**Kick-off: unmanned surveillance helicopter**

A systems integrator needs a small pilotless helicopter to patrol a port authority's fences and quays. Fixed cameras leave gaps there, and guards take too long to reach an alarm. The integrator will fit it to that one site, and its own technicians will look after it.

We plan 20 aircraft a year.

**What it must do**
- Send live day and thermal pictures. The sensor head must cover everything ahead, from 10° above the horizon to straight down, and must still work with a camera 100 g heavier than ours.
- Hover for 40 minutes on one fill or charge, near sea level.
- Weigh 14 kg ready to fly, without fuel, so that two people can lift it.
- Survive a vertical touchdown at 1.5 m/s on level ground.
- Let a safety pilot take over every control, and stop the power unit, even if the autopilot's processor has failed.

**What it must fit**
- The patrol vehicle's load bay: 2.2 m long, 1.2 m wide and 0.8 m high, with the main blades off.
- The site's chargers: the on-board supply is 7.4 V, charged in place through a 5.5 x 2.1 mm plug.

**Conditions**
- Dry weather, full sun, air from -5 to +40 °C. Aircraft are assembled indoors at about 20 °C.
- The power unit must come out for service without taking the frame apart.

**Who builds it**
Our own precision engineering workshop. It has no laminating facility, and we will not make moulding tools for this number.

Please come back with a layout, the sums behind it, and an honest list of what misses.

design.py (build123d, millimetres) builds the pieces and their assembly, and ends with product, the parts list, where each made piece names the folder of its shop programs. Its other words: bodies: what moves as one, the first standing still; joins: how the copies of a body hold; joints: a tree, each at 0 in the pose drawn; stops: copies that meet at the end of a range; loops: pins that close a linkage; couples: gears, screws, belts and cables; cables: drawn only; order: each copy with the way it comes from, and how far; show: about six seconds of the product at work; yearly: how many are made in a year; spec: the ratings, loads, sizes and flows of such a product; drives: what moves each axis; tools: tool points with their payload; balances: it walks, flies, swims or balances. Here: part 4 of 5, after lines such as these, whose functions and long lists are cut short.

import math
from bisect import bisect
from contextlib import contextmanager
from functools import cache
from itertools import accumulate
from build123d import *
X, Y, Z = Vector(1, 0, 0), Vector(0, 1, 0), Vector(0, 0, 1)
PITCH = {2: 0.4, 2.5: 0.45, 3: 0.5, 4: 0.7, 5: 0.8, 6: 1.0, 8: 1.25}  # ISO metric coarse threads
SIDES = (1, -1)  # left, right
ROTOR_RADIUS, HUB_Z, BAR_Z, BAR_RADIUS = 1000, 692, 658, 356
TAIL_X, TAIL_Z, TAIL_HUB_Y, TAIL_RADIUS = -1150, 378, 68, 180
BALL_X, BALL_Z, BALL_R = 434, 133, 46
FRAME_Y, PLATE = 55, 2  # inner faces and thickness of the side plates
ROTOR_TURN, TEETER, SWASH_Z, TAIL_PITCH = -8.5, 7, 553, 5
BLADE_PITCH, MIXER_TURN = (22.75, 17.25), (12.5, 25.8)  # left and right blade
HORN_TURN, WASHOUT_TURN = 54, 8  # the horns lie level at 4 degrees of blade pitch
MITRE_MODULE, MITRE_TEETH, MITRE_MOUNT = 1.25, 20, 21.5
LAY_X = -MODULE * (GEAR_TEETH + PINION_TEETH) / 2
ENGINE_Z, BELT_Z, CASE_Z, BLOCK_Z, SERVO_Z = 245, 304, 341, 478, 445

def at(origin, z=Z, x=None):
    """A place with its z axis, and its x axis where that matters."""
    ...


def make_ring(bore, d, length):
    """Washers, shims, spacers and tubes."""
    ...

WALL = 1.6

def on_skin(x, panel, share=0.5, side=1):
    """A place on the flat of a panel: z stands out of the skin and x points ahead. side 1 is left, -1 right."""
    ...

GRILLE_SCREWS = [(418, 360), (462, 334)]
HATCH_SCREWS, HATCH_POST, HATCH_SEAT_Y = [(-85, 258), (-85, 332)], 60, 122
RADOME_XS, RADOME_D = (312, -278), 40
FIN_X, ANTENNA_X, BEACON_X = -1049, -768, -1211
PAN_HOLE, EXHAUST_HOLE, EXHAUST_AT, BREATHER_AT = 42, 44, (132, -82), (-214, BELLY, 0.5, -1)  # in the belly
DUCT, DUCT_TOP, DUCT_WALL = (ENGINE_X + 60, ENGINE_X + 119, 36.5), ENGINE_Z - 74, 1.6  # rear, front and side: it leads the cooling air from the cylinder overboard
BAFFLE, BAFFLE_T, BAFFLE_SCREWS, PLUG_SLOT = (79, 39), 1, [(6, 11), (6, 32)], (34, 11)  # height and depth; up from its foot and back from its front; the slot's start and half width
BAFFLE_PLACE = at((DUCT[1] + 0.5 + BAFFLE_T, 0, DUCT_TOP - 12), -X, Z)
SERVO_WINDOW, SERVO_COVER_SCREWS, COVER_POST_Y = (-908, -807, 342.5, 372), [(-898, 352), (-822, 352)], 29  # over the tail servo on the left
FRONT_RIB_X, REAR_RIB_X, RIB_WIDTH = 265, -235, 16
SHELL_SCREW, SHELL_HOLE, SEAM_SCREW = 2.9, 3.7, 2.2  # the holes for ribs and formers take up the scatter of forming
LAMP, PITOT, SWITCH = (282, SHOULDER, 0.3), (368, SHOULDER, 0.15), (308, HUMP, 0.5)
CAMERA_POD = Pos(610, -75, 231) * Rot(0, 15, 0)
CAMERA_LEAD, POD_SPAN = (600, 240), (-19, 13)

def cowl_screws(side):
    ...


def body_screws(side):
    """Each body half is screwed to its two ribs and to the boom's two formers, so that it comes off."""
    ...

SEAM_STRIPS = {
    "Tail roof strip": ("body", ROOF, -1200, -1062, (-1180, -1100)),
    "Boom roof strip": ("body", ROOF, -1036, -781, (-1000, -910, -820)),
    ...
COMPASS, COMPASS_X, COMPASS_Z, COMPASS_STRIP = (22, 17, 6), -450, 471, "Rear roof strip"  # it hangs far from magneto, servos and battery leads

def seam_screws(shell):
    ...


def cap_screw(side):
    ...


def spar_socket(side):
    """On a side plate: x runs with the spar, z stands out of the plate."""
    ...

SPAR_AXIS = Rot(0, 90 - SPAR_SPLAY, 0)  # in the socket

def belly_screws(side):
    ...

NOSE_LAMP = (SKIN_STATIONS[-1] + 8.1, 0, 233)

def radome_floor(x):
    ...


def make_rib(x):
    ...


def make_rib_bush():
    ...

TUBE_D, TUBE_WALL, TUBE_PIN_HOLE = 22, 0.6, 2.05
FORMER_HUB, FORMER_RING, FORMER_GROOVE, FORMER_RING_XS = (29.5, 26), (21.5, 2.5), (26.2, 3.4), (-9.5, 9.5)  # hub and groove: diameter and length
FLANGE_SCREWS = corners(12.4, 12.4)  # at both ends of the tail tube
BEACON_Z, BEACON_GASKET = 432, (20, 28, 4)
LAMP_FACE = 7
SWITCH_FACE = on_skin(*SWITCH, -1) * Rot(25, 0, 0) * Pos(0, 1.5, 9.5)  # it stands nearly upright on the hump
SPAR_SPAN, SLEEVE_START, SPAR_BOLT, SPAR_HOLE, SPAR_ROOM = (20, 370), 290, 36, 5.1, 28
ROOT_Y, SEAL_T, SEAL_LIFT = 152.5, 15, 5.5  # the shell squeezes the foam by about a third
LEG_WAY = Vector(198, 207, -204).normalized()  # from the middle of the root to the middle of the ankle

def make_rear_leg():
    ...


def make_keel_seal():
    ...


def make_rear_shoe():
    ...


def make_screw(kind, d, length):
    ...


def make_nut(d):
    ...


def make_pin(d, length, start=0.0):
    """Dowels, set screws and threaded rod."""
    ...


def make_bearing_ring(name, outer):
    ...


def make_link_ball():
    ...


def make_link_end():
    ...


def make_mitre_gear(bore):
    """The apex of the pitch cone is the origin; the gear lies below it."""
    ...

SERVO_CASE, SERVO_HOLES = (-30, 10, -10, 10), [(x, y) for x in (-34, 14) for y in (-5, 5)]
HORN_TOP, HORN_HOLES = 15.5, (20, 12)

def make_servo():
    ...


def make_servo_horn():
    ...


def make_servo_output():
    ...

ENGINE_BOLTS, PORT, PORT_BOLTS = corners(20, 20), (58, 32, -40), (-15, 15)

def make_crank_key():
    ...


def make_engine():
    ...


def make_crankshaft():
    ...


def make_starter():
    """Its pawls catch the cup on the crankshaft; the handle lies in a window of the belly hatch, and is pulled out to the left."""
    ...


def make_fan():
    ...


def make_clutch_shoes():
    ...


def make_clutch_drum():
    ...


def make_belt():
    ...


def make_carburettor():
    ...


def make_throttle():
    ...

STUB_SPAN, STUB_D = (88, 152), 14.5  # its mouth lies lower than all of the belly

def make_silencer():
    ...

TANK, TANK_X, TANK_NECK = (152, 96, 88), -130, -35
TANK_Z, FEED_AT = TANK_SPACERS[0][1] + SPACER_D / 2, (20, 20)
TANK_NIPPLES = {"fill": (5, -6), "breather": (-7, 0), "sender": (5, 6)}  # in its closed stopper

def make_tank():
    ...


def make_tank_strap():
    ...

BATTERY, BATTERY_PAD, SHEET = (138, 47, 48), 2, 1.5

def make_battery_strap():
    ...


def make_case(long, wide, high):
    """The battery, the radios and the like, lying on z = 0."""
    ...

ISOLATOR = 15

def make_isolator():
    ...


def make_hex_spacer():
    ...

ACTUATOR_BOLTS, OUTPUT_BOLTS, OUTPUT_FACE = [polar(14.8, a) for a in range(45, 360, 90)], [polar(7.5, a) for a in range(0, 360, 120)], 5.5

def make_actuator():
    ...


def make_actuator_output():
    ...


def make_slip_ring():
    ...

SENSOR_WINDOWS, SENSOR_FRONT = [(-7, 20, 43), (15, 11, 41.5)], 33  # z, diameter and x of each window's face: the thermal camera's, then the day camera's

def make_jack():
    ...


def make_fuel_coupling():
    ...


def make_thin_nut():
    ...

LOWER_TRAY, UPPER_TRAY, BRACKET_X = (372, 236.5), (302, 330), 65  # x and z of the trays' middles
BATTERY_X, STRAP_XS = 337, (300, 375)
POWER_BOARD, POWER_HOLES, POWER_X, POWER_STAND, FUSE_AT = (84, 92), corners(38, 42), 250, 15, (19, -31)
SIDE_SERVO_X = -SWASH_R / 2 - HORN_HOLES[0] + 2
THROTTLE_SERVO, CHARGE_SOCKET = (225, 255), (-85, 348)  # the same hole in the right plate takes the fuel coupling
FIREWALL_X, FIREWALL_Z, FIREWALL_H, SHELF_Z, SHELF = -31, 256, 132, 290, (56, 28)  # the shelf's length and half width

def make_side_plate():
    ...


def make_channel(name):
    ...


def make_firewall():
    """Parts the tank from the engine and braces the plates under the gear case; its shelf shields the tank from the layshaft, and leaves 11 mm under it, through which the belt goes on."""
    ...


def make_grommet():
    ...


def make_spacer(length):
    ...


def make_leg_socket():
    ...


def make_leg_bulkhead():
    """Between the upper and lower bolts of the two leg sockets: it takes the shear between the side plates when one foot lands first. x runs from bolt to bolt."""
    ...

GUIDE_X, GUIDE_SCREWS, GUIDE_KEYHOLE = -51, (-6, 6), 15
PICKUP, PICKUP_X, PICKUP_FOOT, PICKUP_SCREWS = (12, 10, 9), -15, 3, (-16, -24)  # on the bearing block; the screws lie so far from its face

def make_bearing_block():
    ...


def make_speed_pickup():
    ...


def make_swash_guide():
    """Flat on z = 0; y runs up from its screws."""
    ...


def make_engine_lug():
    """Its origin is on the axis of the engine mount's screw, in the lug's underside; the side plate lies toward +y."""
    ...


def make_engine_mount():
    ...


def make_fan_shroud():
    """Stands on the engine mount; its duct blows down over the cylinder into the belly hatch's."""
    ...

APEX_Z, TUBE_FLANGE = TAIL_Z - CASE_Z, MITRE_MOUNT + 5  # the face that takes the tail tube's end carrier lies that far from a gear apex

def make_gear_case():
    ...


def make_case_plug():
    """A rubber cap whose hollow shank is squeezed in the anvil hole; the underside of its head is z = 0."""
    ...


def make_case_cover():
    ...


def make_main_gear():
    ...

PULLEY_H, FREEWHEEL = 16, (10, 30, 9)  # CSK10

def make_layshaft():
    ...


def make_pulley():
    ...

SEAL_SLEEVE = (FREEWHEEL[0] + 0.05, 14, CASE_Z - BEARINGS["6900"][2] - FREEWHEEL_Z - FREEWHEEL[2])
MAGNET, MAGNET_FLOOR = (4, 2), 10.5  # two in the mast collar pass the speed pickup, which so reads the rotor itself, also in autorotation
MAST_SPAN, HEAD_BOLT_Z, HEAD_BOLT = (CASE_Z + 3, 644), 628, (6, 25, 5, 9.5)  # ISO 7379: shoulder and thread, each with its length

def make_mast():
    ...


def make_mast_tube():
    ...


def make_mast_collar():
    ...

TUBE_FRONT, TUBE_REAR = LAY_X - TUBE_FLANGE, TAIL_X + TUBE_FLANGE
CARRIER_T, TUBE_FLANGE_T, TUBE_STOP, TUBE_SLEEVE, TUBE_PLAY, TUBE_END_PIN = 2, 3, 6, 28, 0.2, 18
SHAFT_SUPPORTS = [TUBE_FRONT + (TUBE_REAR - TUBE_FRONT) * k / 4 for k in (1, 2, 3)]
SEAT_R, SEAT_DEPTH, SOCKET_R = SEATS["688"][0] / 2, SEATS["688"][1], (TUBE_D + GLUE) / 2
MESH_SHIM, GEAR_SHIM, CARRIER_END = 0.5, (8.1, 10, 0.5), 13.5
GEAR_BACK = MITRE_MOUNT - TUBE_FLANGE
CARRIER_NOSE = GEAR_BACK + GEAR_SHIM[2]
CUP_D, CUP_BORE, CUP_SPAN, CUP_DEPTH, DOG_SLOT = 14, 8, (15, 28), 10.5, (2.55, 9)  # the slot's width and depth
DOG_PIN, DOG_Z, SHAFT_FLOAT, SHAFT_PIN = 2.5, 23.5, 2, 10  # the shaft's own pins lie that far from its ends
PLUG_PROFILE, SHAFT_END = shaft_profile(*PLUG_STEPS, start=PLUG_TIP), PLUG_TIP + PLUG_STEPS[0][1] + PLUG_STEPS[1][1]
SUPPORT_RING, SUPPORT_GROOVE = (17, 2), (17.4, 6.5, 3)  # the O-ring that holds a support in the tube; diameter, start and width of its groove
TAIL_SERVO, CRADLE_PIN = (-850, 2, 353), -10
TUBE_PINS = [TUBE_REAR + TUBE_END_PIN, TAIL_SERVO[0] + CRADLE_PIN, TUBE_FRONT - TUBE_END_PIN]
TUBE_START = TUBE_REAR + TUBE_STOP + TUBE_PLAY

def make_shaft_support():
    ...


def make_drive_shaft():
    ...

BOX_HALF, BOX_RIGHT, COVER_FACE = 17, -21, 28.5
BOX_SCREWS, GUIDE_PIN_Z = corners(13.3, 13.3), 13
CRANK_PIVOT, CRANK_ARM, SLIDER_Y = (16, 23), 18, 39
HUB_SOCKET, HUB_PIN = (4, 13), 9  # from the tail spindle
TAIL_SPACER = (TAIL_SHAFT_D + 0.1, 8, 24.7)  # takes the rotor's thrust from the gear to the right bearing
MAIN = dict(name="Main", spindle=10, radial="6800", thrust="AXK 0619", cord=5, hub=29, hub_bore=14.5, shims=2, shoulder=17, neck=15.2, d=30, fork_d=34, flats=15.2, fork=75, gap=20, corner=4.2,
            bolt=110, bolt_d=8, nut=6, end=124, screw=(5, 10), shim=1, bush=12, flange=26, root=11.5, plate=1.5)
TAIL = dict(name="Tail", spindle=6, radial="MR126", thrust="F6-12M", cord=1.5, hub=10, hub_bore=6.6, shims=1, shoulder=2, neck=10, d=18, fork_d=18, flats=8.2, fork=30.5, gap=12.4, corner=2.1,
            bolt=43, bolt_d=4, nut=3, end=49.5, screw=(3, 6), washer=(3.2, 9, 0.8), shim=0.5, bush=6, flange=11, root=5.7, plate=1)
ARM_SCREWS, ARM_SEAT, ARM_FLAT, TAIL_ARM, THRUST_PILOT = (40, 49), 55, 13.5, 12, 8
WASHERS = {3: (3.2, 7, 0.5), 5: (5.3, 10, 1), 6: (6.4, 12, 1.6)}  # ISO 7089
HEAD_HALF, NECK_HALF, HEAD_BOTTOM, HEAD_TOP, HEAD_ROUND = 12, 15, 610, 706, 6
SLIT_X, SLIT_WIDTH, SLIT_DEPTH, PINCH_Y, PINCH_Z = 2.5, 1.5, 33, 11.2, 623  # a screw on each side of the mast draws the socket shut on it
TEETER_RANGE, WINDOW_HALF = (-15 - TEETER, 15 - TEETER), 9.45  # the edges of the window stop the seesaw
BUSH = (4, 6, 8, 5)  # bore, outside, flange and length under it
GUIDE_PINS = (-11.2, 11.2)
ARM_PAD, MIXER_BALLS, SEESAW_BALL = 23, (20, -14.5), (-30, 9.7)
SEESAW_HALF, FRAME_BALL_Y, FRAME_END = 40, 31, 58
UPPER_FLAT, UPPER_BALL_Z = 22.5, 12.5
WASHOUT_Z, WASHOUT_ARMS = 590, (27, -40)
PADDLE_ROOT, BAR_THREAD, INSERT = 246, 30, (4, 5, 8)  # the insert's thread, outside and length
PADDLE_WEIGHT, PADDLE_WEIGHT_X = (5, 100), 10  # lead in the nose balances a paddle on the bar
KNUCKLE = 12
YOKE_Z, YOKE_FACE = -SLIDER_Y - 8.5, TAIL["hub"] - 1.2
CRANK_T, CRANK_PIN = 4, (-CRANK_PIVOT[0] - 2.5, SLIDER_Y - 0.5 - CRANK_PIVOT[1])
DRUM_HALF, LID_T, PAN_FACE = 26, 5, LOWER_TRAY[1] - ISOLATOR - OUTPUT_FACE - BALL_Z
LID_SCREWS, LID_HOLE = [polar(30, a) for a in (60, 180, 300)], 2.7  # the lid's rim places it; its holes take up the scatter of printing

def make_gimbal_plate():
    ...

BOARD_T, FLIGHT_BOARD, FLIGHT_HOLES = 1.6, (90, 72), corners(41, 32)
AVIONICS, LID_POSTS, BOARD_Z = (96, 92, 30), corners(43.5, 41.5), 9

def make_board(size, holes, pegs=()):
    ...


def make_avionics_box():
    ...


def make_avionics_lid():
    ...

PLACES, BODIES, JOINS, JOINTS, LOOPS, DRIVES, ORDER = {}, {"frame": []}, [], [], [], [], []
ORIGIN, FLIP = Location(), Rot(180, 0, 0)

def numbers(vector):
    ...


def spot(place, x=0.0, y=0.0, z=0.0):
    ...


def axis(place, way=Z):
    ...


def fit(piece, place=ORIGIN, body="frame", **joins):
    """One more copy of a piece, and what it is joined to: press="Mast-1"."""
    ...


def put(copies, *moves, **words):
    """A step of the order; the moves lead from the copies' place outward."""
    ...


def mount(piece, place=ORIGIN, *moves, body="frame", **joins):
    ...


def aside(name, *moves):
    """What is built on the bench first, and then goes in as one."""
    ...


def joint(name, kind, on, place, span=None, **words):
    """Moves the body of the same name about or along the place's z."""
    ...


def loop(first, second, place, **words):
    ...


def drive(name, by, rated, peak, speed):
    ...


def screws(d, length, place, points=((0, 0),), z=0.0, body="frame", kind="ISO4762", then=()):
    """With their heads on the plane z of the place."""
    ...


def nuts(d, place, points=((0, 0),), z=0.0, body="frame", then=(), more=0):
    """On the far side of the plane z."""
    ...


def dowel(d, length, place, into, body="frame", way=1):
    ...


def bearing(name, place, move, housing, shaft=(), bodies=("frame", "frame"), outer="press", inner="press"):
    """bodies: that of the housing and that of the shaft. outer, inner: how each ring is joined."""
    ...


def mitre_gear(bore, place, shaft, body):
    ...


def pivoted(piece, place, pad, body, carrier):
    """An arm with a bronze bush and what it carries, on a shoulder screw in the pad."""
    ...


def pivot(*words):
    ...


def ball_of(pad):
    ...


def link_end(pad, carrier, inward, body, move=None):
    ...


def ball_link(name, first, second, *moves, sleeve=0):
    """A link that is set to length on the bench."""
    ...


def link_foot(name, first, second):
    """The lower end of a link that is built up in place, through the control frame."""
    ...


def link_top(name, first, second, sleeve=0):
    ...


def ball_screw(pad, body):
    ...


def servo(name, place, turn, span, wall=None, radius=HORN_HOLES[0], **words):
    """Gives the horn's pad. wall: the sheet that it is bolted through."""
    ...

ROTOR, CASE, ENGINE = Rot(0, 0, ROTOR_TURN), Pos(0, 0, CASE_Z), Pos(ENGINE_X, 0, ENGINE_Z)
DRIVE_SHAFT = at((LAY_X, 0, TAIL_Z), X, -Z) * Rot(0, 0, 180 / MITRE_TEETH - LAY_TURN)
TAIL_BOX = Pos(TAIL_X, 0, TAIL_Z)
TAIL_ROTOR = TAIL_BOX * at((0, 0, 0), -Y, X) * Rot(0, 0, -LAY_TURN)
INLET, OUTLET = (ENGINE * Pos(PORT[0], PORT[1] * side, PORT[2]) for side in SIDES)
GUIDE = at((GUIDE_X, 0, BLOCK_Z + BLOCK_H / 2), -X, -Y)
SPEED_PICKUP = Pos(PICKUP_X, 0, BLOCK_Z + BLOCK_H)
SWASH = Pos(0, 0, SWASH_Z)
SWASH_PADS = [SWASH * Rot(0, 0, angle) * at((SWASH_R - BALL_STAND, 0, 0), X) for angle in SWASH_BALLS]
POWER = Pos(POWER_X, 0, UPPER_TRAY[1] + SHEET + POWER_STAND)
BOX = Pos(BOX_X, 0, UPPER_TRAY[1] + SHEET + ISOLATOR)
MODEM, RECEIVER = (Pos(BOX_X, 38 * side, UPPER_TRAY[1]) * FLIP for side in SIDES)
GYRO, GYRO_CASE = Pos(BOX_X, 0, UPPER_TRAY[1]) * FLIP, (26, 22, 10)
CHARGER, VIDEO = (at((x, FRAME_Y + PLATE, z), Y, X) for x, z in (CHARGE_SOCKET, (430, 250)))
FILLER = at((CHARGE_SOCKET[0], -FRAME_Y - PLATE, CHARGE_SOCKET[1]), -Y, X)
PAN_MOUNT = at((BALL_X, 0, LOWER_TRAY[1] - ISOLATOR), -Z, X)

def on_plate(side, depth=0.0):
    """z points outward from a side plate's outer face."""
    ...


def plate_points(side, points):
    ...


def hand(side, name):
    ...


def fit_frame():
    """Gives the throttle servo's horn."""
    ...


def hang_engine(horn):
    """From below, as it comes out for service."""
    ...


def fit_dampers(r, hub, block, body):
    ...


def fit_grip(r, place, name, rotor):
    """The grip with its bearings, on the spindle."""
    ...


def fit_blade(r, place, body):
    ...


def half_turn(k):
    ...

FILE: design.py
def grip_place(hub, k, pitch):
    return hub * half_turn(k) * at((0, 0, 0), Y, -X) * Rot(0, 0, pitch)


HEAD = ROTOR * Pos(0, 0, HUB_Z)
SEESAW = ROTOR * Pos(0, 0, BAR_Z) * Rot(0, TEETER, 0)
TAIL_HUB = TAIL_ROTOR * Pos(0, 0, -TAIL_HUB_Y)


def washout_arm(k):
    return ROTOR * Pos(0, 0, WASHOUT_Z) * half_turn(k) * Rot(WASHOUT_TURN, 0, 0)


def mixer_pad(k):
    return grip_place(HEAD, k, BLADE_PITCH[k]) * at((ARM_PAD, 0, 0), X, Z) * Rot(0, 0, MIXER_TURN[k])


def mixer_links(k):
    """The ends of the short link from the seesaw, and of the long link from the swashplate."""
    short, long = ((mixer_pad(k) * Pos(x, 0, 1 + BUSH[3]), f"mixing arm {k + 1}") for x in MIXER_BALLS)
    seesaw = SEESAW * half_turn(k) * at((*SEESAW_BALL, 0), Y), "teeter"
    ring = SWASH * ROTOR * half_turn(k) * at((-UPPER_FLAT, 0, UPPER_BALL_Z), -X), "swashplate"
    return (f"mixer link {k + 1}", seesaw, short), (f"pitch link {k + 1}", ring, long)


def fit_swashplate():
    upper = SWASH * ROTOR
    centre = upper * Pos(0, 0, UPPER_BALL_Z)
    with aside("swashplate", Z * 120):
        ring = mount("Upper ring", upper, body="swashplate")
        put([fit("Swash race", centre, "swashplate", press=ring), fit("Swash ball", centre, "swash lift")], Z * 25)
        put([fit("Bearing 6806 inner", SWASH * Pos(0, 0, -3.5), "swashplate", glue=ring), fit("Bearing 6806 outer", SWASH * Pos(0, 0, -3.5), "lower ring", glue="Lower ring-1")], Z * -25)
        mount("Lower ring", SWASH, Z * -25, body="lower ring")
    slipper = SWASH * at((GUIDE_X - 2, 0, 0), X)
    mount("Guide slipper", slipper, Z * (spot(GUIDE, 0, GUIDE_KEYHOLE).Z - SWASH_Z), X * -20, body="guide slipper")
    dowel(3, 32, SWASH * at((-30, 0, 0), -X), "Lower ring-1", "lower ring")
    for pad in SWASH_PADS:
        ball_screw(pad, "lower ring")
    joint("swash lift", "slide", "main rotor", centre)
    joint("swashplate", "ball", "swash lift", centre)
    joint("lower ring", "hinge", "swashplate", SWASH)
    joint("guide slipper", "slide", "lower ring", slipper)
    loop("frame", "guide slipper", slipper, type="slot", along=[0, 0, 1])
    slider, pads = ROTOR * Pos(0, 0, WASHOUT_Z), [upper * half_turn(k) * at((0, UPPER_FLAT, UPPER_BALL_Z), Y) for k in (0, 1)]
    with aside("washout", Z * 90):
        mount("Washout slider", slider, body="washout")
        for k, pad in enumerate(pads):
            arm, washout, radius = washout_arm(k), f"washout arm {k + 1}", f"radius arm {k + 1}"
            hinge = spot(arm, 0, WASHOUT_ARMS[0])
            knuckle = at(hinge, axis(arm, X), ball_of(pad).position - hinge)
            with pivoted("Washout arm", arm, arm * at((HEAD_HALF, 0, 0), X), washout, "washout"):
                with pivoted("Radius arm", knuckle, arm * at((3.5, WASHOUT_ARMS[0], 0), -X), radius, washout):
                    mount("Rod M2.5x15", knuckle * at((KNUCKLE + 10, 0, 0), X), axis(knuckle, X) * 25, body=radius)
                    link_end(pad, "swashplate", -axis(knuckle, X), radius)
            loop(radius, "swashplate", ball_of(pad), type="ball")
    for pad in pads:
        ball_screw(pad, "swashplate")
    joint("washout", "slide", "main rotor", slider)


def fit_bar():
    with aside("seesaw", axis(SEESAW, X) * 70):
        seesaw = mount("Seesaw", SEESAW, body="teeter")
        for k in (0, 1):
            place = SEESAW * half_turn(k) * at((SEESAW_HALF - 4, 0, 0), X)
            bearing("684", place, axis(place) * 15, seesaw, "Bar-1", ("teeter", "bar pitch"))
    for k in (0, 1):
        place = SEESAW * half_turn(k) * at((0, NECK_HALF, 0), Y)
        mount("Pivot bush", place * FLIP, axis(place) * 30, body="main rotor", press="Head block-1")
        mount("Pivot screw", place * Pos(0, 0, 1.1), axis(place) * 30, body="teeter")
        link_foot(*mixer_links(k)[0])
    mount("Control frame", SEESAW, axis(SEESAW) * -70, body="bar pitch")
    put([fit("Bar shim", SEESAW * half_turn(k) * at((SEESAW_HALF, 0, 0), X), "bar pitch") for k in (0, 1)], axis(SEESAW) * -60)
    bar = mount("Bar", SEESAW * at((0, 0, 0), X), axis(SEESAW, X) * 350, body="bar pitch")
    for k in (0, 1):
        place = SEESAW * half_turn(k) * at((FRAME_END - 5, 6, 0), Y)
        mount("Set screw M3x4", place, axis(place) * 40, body="bar pitch")
        place = SEESAW * half_turn(k) * at((0, 0, 0), X, Y)
        with aside(f"paddle {k + 1}", axis(place) * 45):
            paddle = mount("Paddle", place, body="bar pitch", glue=bar)
            mount("Paddle weight", place * Pos(PADDLE_WEIGHT_X, 0, PADDLE_ROOT), axis(place) * -110, body="bar pitch", glue=paddle)
            mount("Insert M4", place * Pos(0, 0, PADDLE_ROOT) * FLIP, axis(place) * -15, body="bar pitch", press=paddle)
    joint("teeter", "hinge", "main rotor", SEESAW * at((0, 0, 0), Y), TEETER_RANGE, holds_by="load")
    joint("bar pitch", "hinge", "teeter", SEESAW * at((0, 0, 0), X))


def fit_head():
    with aside("head", Z * 90):
        block = mount("Head block", HEAD, body="main rotor", clamp="Mast-1")
        for y in GUIDE_PINS:
            dowel(2.5, 40, ROTOR * Pos(0, y, HEAD_BOTTOM + 8) * FLIP, block, "main rotor")
        fit_bar()
        fit_dampers(MAIN, HEAD, block, "main rotor")
        mount("Eye bolt", ROTOR * Pos(0, 0, HEAD_TOP), Z * 20, body="main rotor")
        for k in (0, 1):
            grip = grip_place(HEAD, k, BLADE_PITCH[k])
            fit_grip(MAIN, grip, f"blade {k + 1} pitch", "main rotor")
        for k in (0, 1):
            pivot("Mixing arm", mixer_pad(k) * Pos(0, 0, 1), mixer_pad(k), f"mixing arm {k + 1}", f"blade {k + 1} pitch")
    bolt = ROTOR * at((0, 0, HEAD_BOLT_Z), X)
    # The bolt's ground shoulder lies in both shear planes, and ends short of the far face, so that the nut clamps.
    mount("Washer M6", bolt * Pos(0, 0, HEAD_HALF), axis(bolt) * 15, body="main rotor")
    mount("Head bolt", bolt * Pos(0, 0, HEAD_HALF + WASHERS[6][2]), axis(bolt) * 45, body="main rotor")
    mount("Washer M5", bolt * Pos(0, 0, -HEAD_HALF) * FLIP, axis(bolt) * -15, body="main rotor")
    screws(3, 16, ROTOR * at((0, 0, PINCH_Z), X, Y), [(PINCH_Y * side, 0) for side in SIDES], HEAD_HALF, body="main rotor")
    nuts(5, bolt, z=-HEAD_HALF - WASHERS[5][2], body="main rotor", more=2)
    for k in (0, 1):
        short, long = mixer_links(k)
        link_foot(*long)
        link_top(*long, sleeve=4)
        link_top(*short)
        ends = (washout_arm(k) * at((HEAD_HALF + 1, WASHOUT_ARMS[1], 0), -X), f"washout arm {k + 1}"), (SEESAW * half_turn(k) * at((0, -FRAME_BALL_Y, 0), -Y), "bar pitch")
        ball_link(f"bar link {k + 1}", *ends)
        for end in ends:
            ball_screw(*end)


def fit_former(piece, x, tube):
    with aside(piece.lower(), X * (TAIL_X - x - 20)):
        former = mount(piece)
        put([fit("Former ring", at((x + dx, 0, TAIL_Z), X), press=[former, tube]) for dx in FORMER_RING_XS], in_place="opened")


def fit_boom():
    front, rear = at((TUBE_FRONT, 0, TAIL_Z), -X, Y), at((TUBE_REAR, 0, TAIL_Z), X, Y)
    length, body = TUBE_FRONT - TUBE_REAR, "drive shaft"
    bodies, apexes = ("frame", body), (DRIVE_SHAFT, DRIVE_SHAFT * Pos(0, 0, TAIL_X - LAY_X) * FLIP)
    stubs = [apex * Pos(0, 0, -TUBE_FLANGE) * FLIP for apex in apexes]
    with aside("boom", X * -450):
        tube = mount("Tail tube", at((TUBE_START, 0, TAIL_Z), X, Y))
        fit_former("Aerial former", ANTENNA_X, tube)
        cradle = mount("Servo cradle", Pos(*TAIL_SERVO), X * -350, glue=tube)
        fit_former("Fin former", FIN_X, tube)
        ends = [mount("Tube end", place, axis(place) * -40, glue=tube) for place in (rear, front)]
        for x, piece in zip(TUBE_PINS, (ends[0], cradle, ends[1])):
            mount("Dowel 2x6", at((x, TUBE_D / 2 - TUBE_WALL, TAIL_Z), Y), Y * 45, glue=piece)
        with aside("drive shaft", X * -(length + 60)):
            shaft = mount("Drive shaft", stubs[0] * Pos(0, 0, SHAFT_END), body=body)
            for k, x in enumerate(SHAFT_SUPPORTS[::-1]):
                with aside(f"shaft support {k + 1}", X * (LAY_X - x + 20)):
                    place = at((x, 0, TAIL_Z), X)
                    support = mount("Shaft support", place)
                    bearing("6700", place, X * -15, support, shaft, bodies, inner="glue")
                    put([fit("Support ring", place * Pos(0, 0, SUPPORT_GROOVE[1] + SUPPORT_GROOVE[2] / 2), press=[support, tube])], in_place="opened")
            for place in stubs:
                plug = mount("Shaft plug", place, axis(place) * -30, body=body, glue=shaft)
                dowel(DOG_PIN, 10, place * at((-5, 0, SHAFT_END + SHAFT_PIN), X), [plug, shaft], body)
                dowel(DOG_PIN, CUP_D, place * at((-CUP_D / 2, 0, DOG_Z), X), plug, body)
        for k, (place, turning, apex, body) in enumerate(zip((front, rear), stubs, apexes, ("front stub", "rear stub")), 1):
            inward, stub, bodies = axis(place), f"Gear stub-{k}", ("frame", body)
            with aside(f"end carrier {k}", inward * -60):
                carrier = mount("End carrier", place)
                # The stub is pressed into its first bearing over a tube that backs the inner ring; the second follows under a sleeve that bears on both rings.
                bearing("688", place * Pos(0, 0, CARRIER_END - SEAT_DEPTH), inward * 15, carrier, stub, bodies)
                mount("Gear stub", turning, inward * 40, body=body)
                bearing("688", place * Pos(0, 0, CARRIER_NOSE), inward * -20, carrier, stub, bodies)
                mount("Gear shim", turning * Pos(0, 0, GEAR_BACK), inward * -20, body=body)
                mitre_gear(8, apex, stub, body)
            mount("Mesh shim", place, inward * -30)
    for q in FLANGE_SCREWS:
        screws(3, 10, front, [q], CARRIER_T + TUBE_FLANGE_T, then=(X * -20, Y * math.copysign(200, q[0])))
    cross, bodies = TAIL_BOX * at((0, 0, 0), Y, X), ("frame", "tail rotor")
    with aside("tail box", X * -50):
        bearing("686", cross * Pos(0, 0, -19.5), Y * 60, mount("Tail box", TAIL_BOX), "Tail shaft-1", bodies)
    screws(3, 10, rear, FLANGE_SCREWS, CARRIER_T + TUBE_FLANGE_T)
    with aside("tail shaft", Y * 60):
        mitre_gear(6, TAIL_ROTOR, mount("Tail shaft", TAIL_ROTOR, body="tail rotor"), "tail rotor")
        mount("Tail shaft spacer", TAIL_ROTOR * Pos(0, 0, 14.5 - TAIL_SPACER[2]), Y * -40, body="tail rotor")
    with aside("tail box cover", Y * 70):
        bearing("686", cross * Pos(0, 0, MITRE_MOUNT), Y * -20, mount("Tail box cover", TAIL_BOX), "Tail shaft-1", bodies)
    screws(2.5, 16, cross, BOX_SCREWS, COVER_FACE)
    for name, x in (("front stub", TUBE_FRONT), ("drive shaft", SHAFT_SUPPORTS[1]), ("rear stub", TUBE_REAR)):
        joint(name, "hinge", "frame", DRIVE_SHAFT * Pos(0, 0, x - LAY_X))
    joint("tail rotor", "hinge", "frame", TAIL_ROTOR * Pos(0, 0, -24))
    crank = TAIL_BOX * Pos(-CRANK_PIN[0], CRANK_PIVOT[1], -BOX_HALF)
    pivot("Bellcrank", crank * Pos(0, 0, -1 - CRANK_T), crank * FLIP, "bellcrank", "frame")
    horn = servo("tail servo", at(TAIL_SERVO, Y, X), -90, (-17, 21), radius=HORN_HOLES[1])
    lever = crank * Pos(0, -CRANK_ARM, -1 - CRANK_T) * FLIP, "bellcrank"
    ball_link("tail link", horn, lever, Y - Z, (ball_of(lever[0]).position - ball_of(horn[0]).position) * 1.2, sleeve=5)  # stiff enough to ring at 150 Hz, clear of the tail rotor's 105
    ball_screw(*horn)
    ball_screw(*lever)


def fit_tail_rotor():
    ring, yoke = TAIL_BOX * at((0, SLIDER_Y - 3.5, 0), Y, -X), TAIL_ROTOR * Pos(0, 0, YOKE_Z)
    with aside("tail slider", Y * 60):
        collar = mount("Slider ring", ring, body="slider ring")
        dowel(3, 22, ring * Pos(0, GUIDE_PIN_Z, -16), collar, "slider ring", -1)
        bearing("688", ring * Pos(0, 0, 1), Y * 15, collar, "Tail slider-1", ("slider ring", "tail slider"), outer="glue", inner="glue")
        mount("Tail slider", yoke, Y * 20, body="tail slider")
    pin = ring * at((0, 6.5 - BOX_HALF, 3), -Y)
    dowel(3, 12, pin, collar, "slider ring")
    with aside("tail hub", Y * 40):
        hub = mount("Tail hub", TAIL_HUB, body="tail rotor")
        fit_dampers(TAIL, TAIL_HUB, hub, "tail rotor")
        for k in (0, 1):
            grip, name = grip_place(TAIL_HUB, k, TAIL_PITCH), f"tail blade {k + 1} pitch"
            fit_grip(TAIL, grip, name, "tail rotor")
            fit_blade(TAIL, grip, name)
    dowel(2, 12, TAIL_HUB * at((-6, 0, HUB_PIN), X), [hub, "Tail shaft-1"], "tail rotor")
    for k in (0, 1):
        grip, name = grip_place(TAIL_HUB, k, TAIL_PITCH), f"tail blade {k + 1} link"
        outer, inner = grip * Pos(TAIL_ARM, 0, YOKE_FACE), yoke * half_turn(k) * at((-TAIL_ARM, YOKE_FACE, 0), Y)
        mount("Tail link", at(spot(outer, z=0.1), axis(outer), inner.position - outer.position), Y * 45, body=name)
        mount("Link screw", outer * FLIP, axis(outer) * -20, body=f"tail blade {k + 1} pitch")
        mount("Link screw", inner * Pos(0, 0, 2.2), axis(inner) * 20, body="tail slider")
        joint(name, "hinge", f"tail blade {k + 1} pitch", outer * Pos(0, 0, 1.1))
        loop(name, "tail slider", inner * Pos(0, 0, 1.1))
    joint("tail slider", "slide", "tail rotor", yoke)
    joint("slider ring", "slide", "frame", ring * Pos(0, GUIDE_PIN_Z, -10))
    loop("slider ring", "tail slider", ring * Pos(0, 0, 3.5))
    loop("bellcrank", "slider ring", pin * Pos(0, 0, 9.5), type="slot", along=[1, 0, 0])


# ---------------------------------------------------------------- sensor ball, shell and fittings
BALL = Pos(BALL_X, 0, BALL_Z)
TILT_MOUNT = BALL * at((0, LID_T - DRUM_HALF, 0), -Y, X)


def fit_sensor():
    yoke = mount("Pan yoke", BALL, Z * -40, body="pan")
    screws(3, 8, PAN_MOUNT, OUTPUT_BOLTS, OUTPUT_FACE + 4, "pan")
    with aside("sensor drum", Z * -110):
        drum = mount("Sensor drum", BALL, body="tilt")
        mount("Sensor camera", BALL, X * -11, Y * -60, body="tilt", glue=drum)
        put([fit(f"Window {d}", BALL * at((x - 1.5, 0, z), X), "tilt", glue=drum) for z, d, x in SENSOR_WINDOWS], X * 15)
        bearing("686", BALL * at((0, DRUM_HALF - 5, 0), Y), Y * 15, drum, "Dowel 6x24-1", ("tilt", "pan"), outer="glue", inner="glue")
        with aside("tilt drive", Y * -40):
            mount("Drum lid", TILT_MOUNT, body="tilt")
            pair = [fit("Actuator", TILT_MOUNT, "tilt"), fit("Actuator output", TILT_MOUNT, "pan")]
            put(pair, Y * 20)
            screws(3, 8, TILT_MOUNT, ACTUATOR_BOLTS, 3, "tilt", "ISO7380")
        screws(2.2, 9.5, TILT_MOUNT, LID_SCREWS, 3, "tilt", "TAPPING")
    screws(3, 16, TILT_MOUNT, OUTPUT_BOLTS, OUTPUT_FACE + 12, "pan")
    # Nothing backs the bearing in the closed drum, so the pivot pin is an h8 one: it slides in by hand, wet with retaining compound for ring and yoke.
    mount("Dowel 6x24", BALL * at((0, DRUM_HALF - 5, 0), Y), Y * 40, body="pan", glue=yoke)
    joint("tilt", "hinge", "pan", BALL * at((0, 0, 0), -Y), (-90, 15))
    drive("tilt", pair[::-1], 0.3, 0.6, 60)


def lamp_face(side):
    return on_skin(*LAMP, side) * Pos(0, 0, LAMP_FACE)


SWITCH_PLACE = SWITCH_FACE * Rot(0, 0, 90)
BEACON = Pos(BEACON_X, 0, BEACON_Z)


def fit_strips(shell, right):
    for name, row in SEAM_STRIPS.items():
        if row[0] == shell:
            mount(name, ORIGIN, Y * 30, glue=right)

def fit_body():
    right = "Right body-1"
    for side in (-1, 1):
        with aside(hand(side, "body").lower(), Y * side * 260):
            half = mount(hand(side, "body"))
            mount(hand(side, "vent"), ORIGIN, Y * side * 120, glue=half)
            rail = fit(hand(side, "belly rail"), glue=half)
            with aside(hand(side, "belly rail").lower(), Z * 6, Y * -side * 160):
                put([rail])
                for place in belly_screws(side):
                    mount("Insert M3", place * Pos(0, 0, -WALL - 0.3), axis(place) * 10, press=rail)
            if side < 0:
                fit_strips("body", right)
                mount("Compass", Pos(COMPASS_X, 0, COMPASS_Z) * FLIP, Z * -10, Y * 60, glue=f"{COMPASS_STRIP}-1")
        for place in body_screws(side):
            screws(SHELL_SCREW, 9.5, place, z=0.1, kind="TAPPING")
    for place in seam_screws("body"):
        screws(SEAM_SCREW, 6.5, place, z=0.05, kind="TAPPING")
    with aside("belly hatch", Z * -150):
        mount("Belly hatch")
        mount("Cooling baffle", BAFFLE_PLACE, Z * 30)
        for side in SIDES:
            for up, back in BAFFLE_SCREWS:
                screws(2.9, 9.5, BAFFLE_PLACE * at((up, side * (DUCT[2] + BAFFLE_T), back), Y * side), kind="TAPPING")
    for place in (*belly_screws(1), *belly_screws(-1)):
        screws(3, 6, place, z=0.12, kind="ISO7380")
    mount("Servo cover", ORIGIN, Y * 30)
    screws(2.2, 9.5, at((0, COVER_POST_Y + 3, 0), Y, X), plate_points(1, SERVO_COVER_SCREWS), kind="TAPPING")
    mount("Exhaust stub", Pos(*EXHAUST_AT, STUB_SPAN[0]), Z * -80)
    mount("Tail cap", ORIGIN, X * -30, glue=right)
    mount("Tailplane", ORIGIN, Y * -40, glue=right)
    mount("Fin", ORIGIN, Z * 40, glue="Fin former-1")
    mount("Aerial blade", ORIGIN, Z * -40, glue="Aerial former-1")
    base = mount("Beacon base", ORIGIN, Z * 30, glue=right)
    mount("Beacon LED", BEACON, Z * 20, glue=base)
    mount("Beacon lens", BEACON * Pos(0, 0, BEACON_GASKET[2]), Z * 20, glue=mount("Beacon gasket", BEACON, Z * 20, glue=base))


def fit_leg(side):
    place = spar_socket(side) * SPAR_AXIS
    with aside(hand(side, "leg").lower(), axis(place) * 220):
        leg = mount(hand(side, "leg"))
        mount("Root seal", at((0, ROOT_Y * side + SEAL_T * (side < 0), 0), -Y, X), Y * side * -30, glue=leg)
        mount("Leg spar", place, axis(place) * -380, glue=leg)
        mount(hand(side, "foot"), ORIGIN, Vector(LEG_WAY.X, LEG_WAY.Y * side, LEG_WAY.Z) * 30, glue=leg)
    bolt = place * at((0, 0, SPAR_BOLT), Y * -side)
    screws(5, 35, bolt, z=13)
    nuts(5, bolt, z=-13, then=(X * -60, Z * 280))


def fit_cowl():
    mount("Grille", ORIGIN, Z * 150)
    for side in SIDES:
        screws(2.9, 9.5, on_plate(side), plate_points(side, GRILLE_SCREWS), kind="TAPPING")
    for side in (-1, 1):
        face = lamp_face(side)
        with aside(hand(side, "cowl").lower(), Y * side * 260):
            cowl = mount(hand(side, "cowl"))
            base = mount(hand(side, "lamp base"), ORIGIN, axis(face) * 30, glue=cowl)
            mount("Red LED" if side > 0 else "Green LED", face, axis(face) * 20, glue=base)
            mount("Red lens" if side > 0 else "Green lens", face * Pos(0, 0, -1), axis(face) * 30, glue=base)
            if side < 0:
                fit_strips("cowl", cowl)
                for x, name in zip(RADOME_XS, ("Front radome", "Rear radome")):
                    with aside(name.lower(), Z * -12, Y * 60):
                        mount("GNSS aerial", Pos(x, 0, radome_floor(x)), Z * -20, glue=mount(name, glue=cowl))
                mount("Pitot probe", ORIGIN, Y * -40, glue=cowl)
                mount("Ignition switch", SWITCH_PLACE, axis(SWITCH_PLACE) * 30, press=mount("Switch bezel", ORIGIN, axis(SWITCH_PLACE) * 20, glue=cowl))
                mount("Nose camera", CAMERA_POD, axis(CAMERA_POD, X) * 40, glue=mount("Camera pod", ORIGIN, Y * -40, glue=cowl))
        for place in cowl_screws(side):
            screws(SHELL_SCREW, 9.5, place, z=0.05, kind="TAPPING")
    for place in seam_screws("cowl"):
        screws(SEAM_SCREW, 6.5, place, z=0.05, kind="TAPPING")
    with aside("nose cap", X * 40):
        mount("Nose window", at(NOSE_LAMP, -X), X * 15, glue=mount("Nose cap"))
    for side in SIDES:
        screws(2.2, 6.5, cap_screw(side), z=0.07, kind="TAPPING")
        mount(hand(side, "hatch"), ORIGIN, Y * side * 60)
        screws(4, 12, at((0, side * HATCH_SEAT_Y, 0), Y * side, X), plate_points(side, HATCH_SCREWS), kind="ISO7380")


hang_engine(fit_frame())
fit_boom()
fit_swashplate()
fit_head()
fit_body()
for side in SIDES:
    fit_leg(side)
fit_cowl()
fit_sensor()
fit_tail_rotor()
for k in (0, 1):
    fit_blade(MAIN, grip_place(HEAD, k, BLADE_PITCH[k]), f"blade {k + 1} pitch")


# ---------------------------------------------------------------- cables and hoses
# Each lead is one sleeved cable of several cores, tied to the frame every 100 mm; the ties and the edge trim of the windows are left out
# Where the plugs stand on the two boards.
POWER_PLUGS = {"battery": (35, -27), "switch": (36, -7), "flight": (36, 7), "sensors": (36, 23), "pulses": (27, 7), "left lamp": (24, 40), "right lamp": (26, -7), "beacon": (8, 40), "magneto": (-24, 40),
               "tail servo": (-36, -30), "right servo": (-36, -16), "front servo": (-36, -2), "throttle servo": (-36, 12), "left servo": (-36, 26)}
FLIGHT_PLUGS = {"power": (-39, 19), "pulses": (-39, 3), "receiver": (-39, -16), "speed": (-29, -26), "fuel": (-29, -16),
                "gyro": (-20, -28), "sensors": (-20, -17), "front GNSS": (-20, -6), "rear GNSS": (-20, 6), "modem": (-20, 18), "compass": (-20, 29.5), "pitot": (-4, -24)}
RISER_X, LOOM_Z = 297.5, 371  # between the boards, and over them


def cable(d, *points, finish="black rubber"):
    """Points in the frame, or (body, point)."""
    stops = [q if isinstance(q[0], str) else ("frame", q) for q in points]
    p = [Vector(q) for _, q in stops]
    ways = [sum(((b - a).normalized() / (b - a).length for a, b in zip(p[max(k - 1, 0):k + 1], p[max(k, 1):k + 2])), Vector()).normalized() for k in range(len(p))]
    return {"d": d, "finish": finish, "through": [[body, numbers(q), numbers(way)] for (body, _), q, way in zip(stops, p, ways)]}


def power_plug(name, dy=0.0):
    x, y = POWER_PLUGS[name]
    return [tuple(spot(POWER, x, y + dy, BOARD_T + z)) for z in (0, 12)]


def battery_lead(dy, finish):
    """4 mm2, to one pole of the XT60 plug."""
    y = POWER_PLUGS["battery"][1] + dy
    down = -11 + dy
    return cable(4.5, (BATTERY_X - BATTERY[0] / 2, down, 252), (254, down, 264), (261, down, 286), (278, down, 306), (RISER_X, down, 328), (RISER_X, down, 362), (294, (down + y) / 2, 378), (286, y, 373), *power_plug("battery", dy)[::-1], finish=finish)


def tank_nipple(name):
    x, y = TANK_NIPPLES[name]
    return [(TANK_X + TANK_NECK + x, y, TANK_Z + TANK[2] + z) for z in (20, 28)]


def flight_plug(name):
    """Up from the plug, and out through the back of the box."""
    x, y, z = spot(BOX, *FLIGHT_PLUGS[name], BOARD_Z + BOARD_T)
    return [(x, y, z), (x, y, LOOM_Z - 8), (x - 8, y, LOOM_Z)]


def riser(name, y):
    """From a plug of the flight board down through the upper tray."""
    return [*flight_plug(name)[:2 if name == "receiver" else 3], (RISER_X + 7, y, LOOM_Z), (RISER_X, y, LOOM_Z - 8), (RISER_X, y, UPPER_TRAY[1])]


def along_boom(y, z):
    return [(110, y, z), (-90, y, z), (-300, y * 0.8, z - 5), (-700, -20, z - 26), (ANTENNA_X, -20, z - 29), (ANTENNA_X - 25, -20, z - 29)]


def lamp_lead(side):
    return [*power_plug(hand(side, "lamp").lower()), (279, 30 * side + 14, 384), (282, 60 * side, 386), (284, 100 * side, 386), *(tuple(spot(lamp_face(side), z=z)) for z in (-22, -4))]


def swash_lead(side):
    return [*power_plug(hand(side, "servo").lower()), (203, 34 * side, 388), (165, 66 * side, 402), (10, 74 * side, 438), (SIDE_SERVO_X + SERVO_CASE[1], 78 * side, SERVO_Z)]


def nose_lead(gap):
    """Through the cowl to the nose camera; two leads lie one above the other."""
    x, z = CAMERA_LEAD[0], CAMERA_LEAD[1] + gap / 2
    return [(x - 8, -44, z), (x, -55, z), (x, -64, z), (x + 1, -70, z), tuple(spot(CAMERA_POD, -6, 2, 5 + gap / 2))]


def in_ball(body, *points):
    return [(body, tuple(spot(BALL, *q))) for q in points]


SLIP_RING_Z = LOWER_TRAY[1] - ISOLATOR + 18
CABLES = [
    battery_lead(-3.6, "red rubber"),
    battery_lead(3.6, "black rubber"),
    cable(2, *power_plug("switch"), (286, -12, 395), (288, -36, 425), *(tuple(spot(SWITCH_PLACE, z=z)) for z in (-32, -17)), finish="red rubber"),
    cable(3, *power_plug("flight"), (294, 13, LOOM_Z), *flight_plug("power")[::-1], finish="red rubber"),
    cable(3, *power_plug("pulses"), (288, 4, LOOM_Z + 3), *flight_plug("pulses")[::-1]),
    *(cable(3.5, *swash_lead(side)) for side in SIDES),
    cable(3.5, *power_plug("front servo"), (196, -10, 388), (110, -40, 436), (92, -38, SERVO_Z), (86, -28, SERVO_Z)),
    cable(3.5, *power_plug("throttle servo"), (203, 17, LOOM_Z), (192, 24, 360), (191, 30, 335), (190, 34, 290), (184, 34, 264), (THROTTLE_SERVO[0] + SERVO_CASE[0], 34, THROTTLE_SERVO[1])),
    cable(3.5, *power_plug("tail servo"), (200, -34, 378), *along_boom(-38, 383), (TAIL_SERVO[0] + SERVO_CASE[1], -20, TAIL_SERVO[2])),
    cable(2, *power_plug("beacon"), (246, 26, 382), (200, -24, 396), *along_boom(-42, 387.5), (-840, -24, 372), (-900, -22, 372), (FIN_X + 30, -11, 355), (FIN_X, -11, 355), (TAIL_X, -10, 352), (BEACON_X + 10, -2, 364), (BEACON_X, 0, 392), (BEACON_X, 0, BEACON_Z - 4)),
    *(cable(2, *lamp_lead(side)) for side in SIDES),
    cable(2, *power_plug("magneto"), (212, 41, LOOM_Z), (196, 40, 360), (193, 14, 330), (190, 6, 265), (160, 1, 228), (155, 0, ENGINE_Z + PORT[2] + 8.5)),
    cable(2, *flight_plug("speed"), (301, -28, LOOM_Z), (280, -40, LOOM_Z + 7), (204, -48, 380), (110, -48, 400), (40, -44, 426), (9, -31, 462), (5, -30, 484), (0, -28, 495), (-14, -21, 496), *(tuple(spot(SPEED_PICKUP, -PICKUP[0] / 2, y, PICKUP[2] / 2)) for y in (-12, -PICKUP[1] / 2))),
    cable(2, *flight_plug("fuel"), (303, -19, LOOM_Z), (280, -36, LOOM_Z + 4), (204, -43, 372), (174, -43, 330), (147, -43, 316), (112, -42, 313), (65, -43, 329), (-10, -49, 330), (-70, -48, 331), (-120, -16, 330), (-152, 3, 324), *tank_nipple("sender")[::-1]),
    cable(2, *flight_plug("front GNSS"), (303, -6, LOOM_Z), (293, -5, 386), (308, 0, 450), (RADOME_XS[0], 0, radome_floor(RADOME_XS[0]))),
    cable(2, *flight_plug("rear GNSS"), (280, 6, LOOM_Z), (230, 16, 380), (110, 38, 385), (-90, 38, 392), (-235, 14, 452), (RADOME_XS[1], 0, 474), (RADOME_XS[1], 0, radome_floor(RADOME_XS[1]))),
    cable(2, *flight_plug("compass"), (303, 27, LOOM_Z + 3), (280, 14, 377), (230, 19, 383), (110, 38, 389), (-90, 38, 396), (-235, 17, 455), (-380, 0, 466), (COMPASS_X + COMPASS[0] / 2, 0, COMPASS_Z - COMPASS[2] / 2)),
    cable(2, *riser("gyro", -13), (306, -8, 322), tuple(spot(GYRO, -GYRO_CASE[0] / 2, 3, GYRO_CASE[2] / 2))),
    cable(2, *riser("modem", 22), (306, 28, 321), tuple(spot(MODEM, -28.5, 6, 7))),
    cable(2, *riser("receiver", -7), (308, -24, 321), tuple(spot(RECEIVER, -23, -6, 7))),
    cable(1.8, tuple(spot(MODEM, -28.5, -6, 7)), (270, 43, 318), (150, 42, 320), (100, 42, 330), (-10, 49, 330), (-90, 47, 330), (-300, 26, 340), (-600, 4, 358), (-730, 0, 360.5), (ANTENNA_X + 12, 0, 360.5), (ANTENNA_X + 5, 0, 360.5), (ANTENNA_X + 0.5, 0, 356.5), (ANTENNA_X, 0, 351), (ANTENNA_X, 0, 325), (ANTENNA_X + 2, 0, 215)),
    cable(2, *power_plug("sensors"), (292, 26, 362), (RISER_X, 27, 354), (RISER_X, 27, UPPER_TRAY[1]), (330, 14, 303), (414, 15, 296), (BALL_X, 15, 254), (BALL_X, 15, SLIP_RING_Z), finish="red rubber"),
    cable(2, *power_plug("sensors"), (292, 20, 362), (RISER_X, 17, 354), (RISER_X, 17, UPPER_TRAY[1]), (330, 6, 303), (420, 2, 297), (BALL_X, 2, 268), (BALL_X, 2, SLIP_RING_Z + 18), finish="red rubber"),
    cable(2, *riser("sensors", -20), (330, -8, 303), (420, -2, 297), (BALL_X, -2, 268), (BALL_X, -2, SLIP_RING_Z + 18)),
    cable(2, *riser("sensors", -17), (330, -15, 303), (414, -15, 296), (BALL_X, -15, 254), (BALL_X, -15, SLIP_RING_Z)),
    cable(2, *power_plug("sensors"), (292, 29, 362), (RISER_X, 29, 354), (RISER_X, 29, UPPER_TRAY[1]), (320, 34, 304), (390, 50, 292), (410, 63, 278), tuple(spot(VIDEO, -18, -13, 7)), finish="red rubber"),
    cable(2, (BALL_X + 3, 2, SLIP_RING_Z + 18), (BALL_X + 3, 4, 268), (BALL_X + 3, 30, 280), (BALL_X + 3, 60, 277), tuple(spot(VIDEO, 7, -13, 7))),
    cable(2, tuple(spot(VIDEO, 28.5, -6, 8)), (484, 63, 256), (520, 10, 246), *nose_lead(2)),
    cable(3, tuple(spot(CHARGER, z=-13)), (-80, 35, 346), (-66, 36, 336), (-45, 36, 334), (55, 36, 334), (110, 37, 314), (147, 37, 311), (182, 24, 311), (205, 16, 300), (244, 14, 270), (256, 14, 254), (BATTERY_X - BATTERY[0] / 2, 14, 252), finish="red rubber"),
    cable(1.5, *in_ball("tilt", (19, -4, 18), (15, -5, 18.5), (13.5, -10, 16), (12.7, -12, 12.7))),
    cable(1.5, ("pan", (BALL_X, 0, SLIP_RING_Z + 14)), *in_ball("pan", (0, 0, 90), (0, 0, 76), (4, -14, 60), (7, -26.5, 43), (8, -28.5, 28), (6.5, -31.5, 11.3), (1.5, -30.5, 2.2), (0, -24, 0), (0, -4, 0)), *in_ball("tilt", (5, 4, 0), (19, 6, 0))),
    cable(2, *power_plug("sensors"), (292, 13, 360), (RISER_X, 10, 352), (RISER_X, 10, UPPER_TRAY[1]), (330, -24, 298), (420, -34, 288), (520, -38, 254), *nose_lead(-2), finish="red rubber"),
    cable(2, *flight_plug("pitot"), (300, -27, LOOM_Z + 2), (292, -42, 376), (304, -72, 374), *(tuple(spot(on_skin(*PITOT, -1), z=z)) for z in (-18, 0)), finish="clear"),
    cable(5, *((x, FEED_AT[0], TANK_Z + FEED_AT[1]) for x in (TANK_X + TANK[0] / 2 + 10, FIREWALL_X - 4, FIREWALL_X + 2, FIREWALL_X + 5)), (-10, 28, 214), (8, 52, 203), (50, 61, 195), tuple(spot(INLET, -18, 29, -10)), finish="yellow rubber"),
    # The tank is filled through a dry-break coupling behind the right hatch, and breathes and overflows under the belly, 350 mm behind the exhaust.
    cable(5, *(tuple(spot(FILLER, z=z)) for z in (-20, -26)), (-105, -20, 346), (-146, -9, 334), *tank_nipple("fill")[::-1], finish="yellow rubber"),
    cable(5, *tank_nipple("breather"), (-190, -8, 332), (-214, -22, 305), (-219, -28, 230), *(tuple(spot(on_skin(*BREATHER_AT), z=z)) for z in (-14, 0, 10)), finish="yellow rubber"),
]


# ---------------------------------------------------------------- the product
ALLOY, STRONG_ALLOY, SHEET_ALLOY = "aluminium 6061-T6", "aluminium 7075-T6", "aluminium 5052-H32"
SHAFT_STEEL, STEEL, STAINLESS = "alloy steel 42CrMo4", "steel C45", "stainless steel 304"
NYLON, ACETAL, FOAM = "PA12", "acetal (POM)", "foam"
GREY, SLATE, BLACK, BLADE_GREY = "#8e9bb0 paint", "#3c4a60 paint", "#101216 paint", "#4a5262 paint"
DYED, ANODISED, BLACKENED, BARE, RUBBER = "black plastic", "black anodise", "blackened steel", "aluminium", "black rubber"


def made(folder, material, finish, **words):
    return {"folder": folder, "material": material, "finish": finish, **words}


def bought(name, **words):
    return {"bought": name, **words}


def thread(male, d, start, way, length, pitch=None):
    return {"male": male, "d": d, "pitch": pitch or PITCH[d], "from": numbers(Vector(start)), "to": numbers(Vector(start) + way * length)}


ENGINE_NAME = "two-stroke petrol saw engine 50 cc 2.6 kW, clockwise at its clutch end, left-hand M8, with magneto and recoil starter"
ENGINE_THREADS = [*(thread(False, 5, q, -Z, 11) for q in ENGINE_BOLTS), *(thread(False, 5, (PORT[0] + x, PORT[1] * side, PORT[2]), Y * -side, 12) for x in PORT_BOLTS for side in SIDES)]


if __name__ == "__main__":
    assembly = Compound(children=[
        *[place * make_side_plate() for place in PLACES["Side plate"]],  # Side plate
        *[place * make_servo() for place in PLACES["Servo"]],  # Servo
        *[place * make_servo_output() for place in PLACES["Servo output"]],  # Servo output
        *[place * make_screw("ISO4762", 3, 10) for place in PLACES["Cap screw M3x10"]],  # Cap screw M3x10
        *[place * make_nut(3) for place in PLACES["Lock nut M3"]],  # Lock nut M3
        *[place * make_servo_horn() for place in PLACES["Servo horn"]],  # Servo horn
        *[place * make_screw("ISO4762", 3, 6) for place in PLACES["Cap screw M3x6"]],  # Cap screw M3x6
        *[place * make_pin(2.5, 80, -80) for place in PLACES["Rod M2.5x80"]],  # Rod M2.5x80
        *[place * make_link_end() for place in PLACES["Link end"]],  # Link end
        *[place * make_link_ball() for place in PLACES["Link ball"]],  # Link ball
        *[place * make_screw("ISO4762", 2, 12) for place in PLACES["Cap screw M2x12"]],  # Cap screw M2x12
        *[place * make_spacer(HATCH_POST) for place in PLACES["Hatch post"]],  # Hatch post
        *[place * make_screw("ISO4762", 4, 10) for place in PLACES["Cap screw M4x10"]],  # Cap screw M4x10
        *[place * make_gear_case() for place in PLACES["Gear case"]],  # Gear case
        *[place * make_bearing_ring("6902", True) for place in PLACES["Bearing 6902 outer"]],  # Bearing 6902 outer
        *[place * make_bearing_ring("6902", False) for place in PLACES["Bearing 6902 inner"]],  # Bearing 6902 inner
        *[place * make_bearing_ring("688", True) for place in PLACES["Bearing 688 outer"]],  # Bearing 688 outer
        *[place * make_bearing_ring("688", False) for place in PLACES["Bearing 688 inner"]],  # Bearing 688 inner
        *[place * make_layshaft() for place in PLACES["Layshaft"]],  # Layshaft
        *[place * make_mitre_gear(8) for place in PLACES["Mitre gear 8"]],  # Mitre gear 8
        *[place * make_pin(2.5, 16) for place in PLACES["Dowel 2.5x16"]],  # Dowel 2.5x16
        *[place * make_mast() for place in PLACES["Mast"]],  # Mast
        *[place * make_main_gear() for place in PLACES["Main gear"]],  # Main gear
        *[place * make_pin(5, 24) for place in PLACES["Dowel 5x24"]],  # Dowel 5x24
        *[place * make_pin(3, 10) for place in PLACES["Dowel 3x10"]],  # Dowel 3x10
        *[place * make_case_cover() for place in PLACES["Case cover"]],  # Case cover
        *[place * make_bearing_ring("6900", True) for place in PLACES["Bearing 6900 outer"]],  # Bearing 6900 outer
        *[place * make_bearing_ring("6900", False) for place in PLACES["Bearing 6900 inner"]],  # Bearing 6900 inner
        *[place * make_ring(14, 22, 4) for place in PLACES["Lip seal"]],  # Lip seal
        *[place * make_screw("ISO4762", 3, 8) for place in PLACES["Cap screw M3x8"]],  # Cap screw M3x8
        *[place * make_ring(*SEAL_SLEEVE) for place in PLACES["Seal sleeve"]],  # Seal sleeve
        *[place * make_pulley() for place in PLACES["Pulley"]],  # Pulley
        *[place * make_mast_tube() for place in PLACES["Mast tube"]],  # Mast tube
        *[place * make_ring(*FREEWHEEL) for place in PLACES["Freewheel"]],  # Freewheel
        *[place * make_pin(*MAGNET) for place in PLACES["Speed magnet"]],  # Speed magnet
        *[place * make_ring(6.4, 17, 3) for place in PLACES["End washer"]],  # End washer
        *[place * make_screw("ISO7380", 6, 12) for place in PLACES["Button screw M6x12"]],  # Button screw M6x12
        *[place * make_case_plug() for place in PLACES["Case plug"]],  # Case plug
        *[place * make_bearing_block() for place in PLACES["Bearing block"]],  # Bearing block
        *[place * make_swash_guide() for place in PLACES["Swash guide"]],  # Swash guide
        *[place * make_mast_collar() for place in PLACES["Mast collar"]],  # Mast collar
        *[place * make_pin(4, 5, -5) for place in PLACES["Set screw M4x5"]],  # Set screw M4x5
        *[place * make_engine_mount() for place in PLACES["Engine mount"]],  # Engine mount
        *[place * make_engine_lug() for place in PLACES["Engine lug"]],  # Engine lug
        *[place * make_firewall() for place in PLACES["Firewall"]],  # Firewall
        *[place * make_grommet() for place in PLACES["Hose grommet"]],  # Hose grommet
        *[place * make_engine() for place in PLACES["Engine"]],  # Engine
        *[place * make_crankshaft() for place in PLACES["Crankshaft"]],  # Crankshaft
        *[place * make_starter() for place in PLACES["Recoil starter"]],  # Recoil starter
        *[place * make_crank_key() for place in PLACES["Crank key"]],  # Crank key
        *[place * make_screw("ISO4762", 5, 12) for place in PLACES["Cap screw M5x12"]],  # Cap screw M5x12
        *[place * make_fan() for place in PLACES["Fan"]],  # Fan
        *[place * make_fan_shroud() for place in PLACES["Fan shroud"]],  # Fan shroud
        *[place * make_clutch_shoes() for place in PLACES["Clutch shoes"]],  # Clutch shoes
        *[place * make_clutch_drum() for place in PLACES["Clutch drum"]],  # Clutch drum
        *[place * make_nut(8) for place in PLACES["Lock nut M8"]],  # Lock nut M8
        *[place * make_speed_pickup() for place in PLACES["Speed pickup"]],  # Speed pickup
        *[place * make_carburettor() for place in PLACES["Carburettor"]],  # Carburettor
        *[place * make_throttle() for place in PLACES["Throttle"]],  # Throttle
        *[place * make_screw("ISO4762", 5, 16) for place in PLACES["Cap screw M5x16"]],  # Cap screw M5x16
        *[place * make_silencer() for place in PLACES["Silencer"]],  # Silencer
        *[place * make_screw("ISO4762", 5, 40) for place in PLACES["Cap screw M5x40"]],  # Cap screw M5x40
        *[place * make_belt() for place in PLACES["Belt"]],  # Belt
        *[place * make_ring(*WASHERS[5]) for place in PLACES["Washer M5"]],  # Washer M5
        *[place * make_screw("ISO4762", 5, 20) for place in PLACES["Cap screw M5x20"]],  # Cap screw M5x20
        *[place * make_spacer(2 * FRAME_Y) for place in PLACES["Frame spacer"]],  # Frame spacer
        *[place * make_tank() for place in PLACES["Tank"]],  # Tank
        *[place * make_tank_strap() for place in PLACES["Tank strap"]],  # Tank strap
        *[place * make_fuel_coupling() for place in PLACES["Fuel coupling"]],  # Fuel coupling
        *[place * make_rear_leg() for place in PLACES["Rear leg"]],  # Rear leg
        *[place * make_rear_shoe() for place in PLACES["Rear shoe"]],  # Rear shoe
        *[place * make_keel_seal() for place in PLACES["Keel seal"]],  # Keel seal
        *[place * make_channel("upper") for place in PLACES["Upper tray"]],  # Upper tray
        *[place * make_hex_spacer() for place in PLACES["Hex spacer"]],  # Hex spacer
        *[place * make_isolator() for place in PLACES["Isolator"]],  # Isolator
        *[place * make_board(POWER_BOARD, tuple(POWER_HOLES), (FUSE_AT,)) for place in PLACES["Power board"]],  # Power board
        *[place * make_avionics_box() for place in PLACES["Avionics box"]],  # Avionics box
        *[place * make_board(FLIGHT_BOARD, tuple(FLIGHT_HOLES)) for place in PLACES["Flight board"]],  # Flight board
        *[place * make_screw("TAPPING", 2.9, 9.5) for place in PLACES["Tapping screw 2.9x9.5"]],  # Tapping screw 2.9x9.5
        *[place * make_avionics_lid() for place in PLACES["Avionics lid"]],  # Avionics lid
        *[place * make_case(57, 30, 13) for place in PLACES["Modem"]],  # Modem
        *[place * make_case(46, 26, 14) for place in PLACES["Receiver"]],  # Receiver
        *[place * make_case(*GYRO_CASE) for place in PLACES["Tail gyro"]],  # Tail gyro
        *[place * make_case(*COMPASS) for place in PLACES["Compass"]],  # Compass
        *[place * make_channel("lower") for place in PLACES["Lower tray"]],  # Lower tray
        *[place * make_gimbal_plate() for place in PLACES["Gimbal plate"]],  # Gimbal plate
        *[place * make_actuator() for place in PLACES["Actuator"]],  # Actuator
        *[place * make_actuator_output() for place in PLACES["Actuator output"]],  # Actuator output
        *[place * make_slip_ring() for place in PLACES["Slip ring"]],  # Slip ring
        *[place * make_case(*BATTERY[:2], BATTERY_PAD) for place in PLACES["Battery pad"]],  # Battery pad
        *[place * make_case(*BATTERY) for place in PLACES["Battery"]],  # Battery
        *[place * make_battery_strap() for place in PLACES["Battery strap"]],  # Battery strap
        *[place * make_channel("bracket") for place in PLACES["Servo bracket"]],  # Servo bracket
        *[place * make_leg_socket() for place in PLACES["Leg socket"]],  # Leg socket
        *[place * make_leg_bulkhead() for place in PLACES["Leg bulkhead"]],  # Leg bulkhead
        *[place * make_screw("ISO4762", 4, 12) for place in PLACES["Cap screw M4x12"]],  # Cap screw M4x12
        *[place * make_rib(-1, FRONT_RIB_X) for place in PLACES["Right front rib"]],  # Right front rib
        *[place * make_rib(-1, REAR_RIB_X) for place in PLACES["Right rear rib"]],  # Right rear rib
        *[place * make_jack() for place in PLACES["Charge socket"]],  # Charge socket
        *[place * make_thin_nut() for place in PLACES["Socket nut"]],  # Socket nut
        *[place * make_case(57, 26, 13) for place in PLACES["Video transmitter"]],  # Video transmitter
        *[place * make_pin(2.5, 125, -125) for place in PLACES["Rod M2.5x125"]],  # Rod M2.5x125
        *[place * make_ring(2.6, 4, 110) for place in PLACES["Rod sleeve 4x110"]],  # Rod sleeve 4x110
        *[place * make_rib(1, FRONT_RIB_X) for place in PLACES["Left front rib"]],  # Left front rib
        *[place * make_rib(1, REAR_RIB_X) for place in PLACES["Left rear rib"]],  # Left rear rib
        *[place * make_rib_bush() for place in PLACES["Rib bush"]],  # Rib bush
        *[place * make_screw("ISO4762", 4, 16) for place in PLACES["Cap screw M4x16"]],  # Cap screw M4x16
        *[place * make_drive_shaft() for place in PLACES["Drive shaft"]],  # Drive shaft
        *[place * make_shaft_support() for place in PLACES["Shaft support"]],  # Shaft support
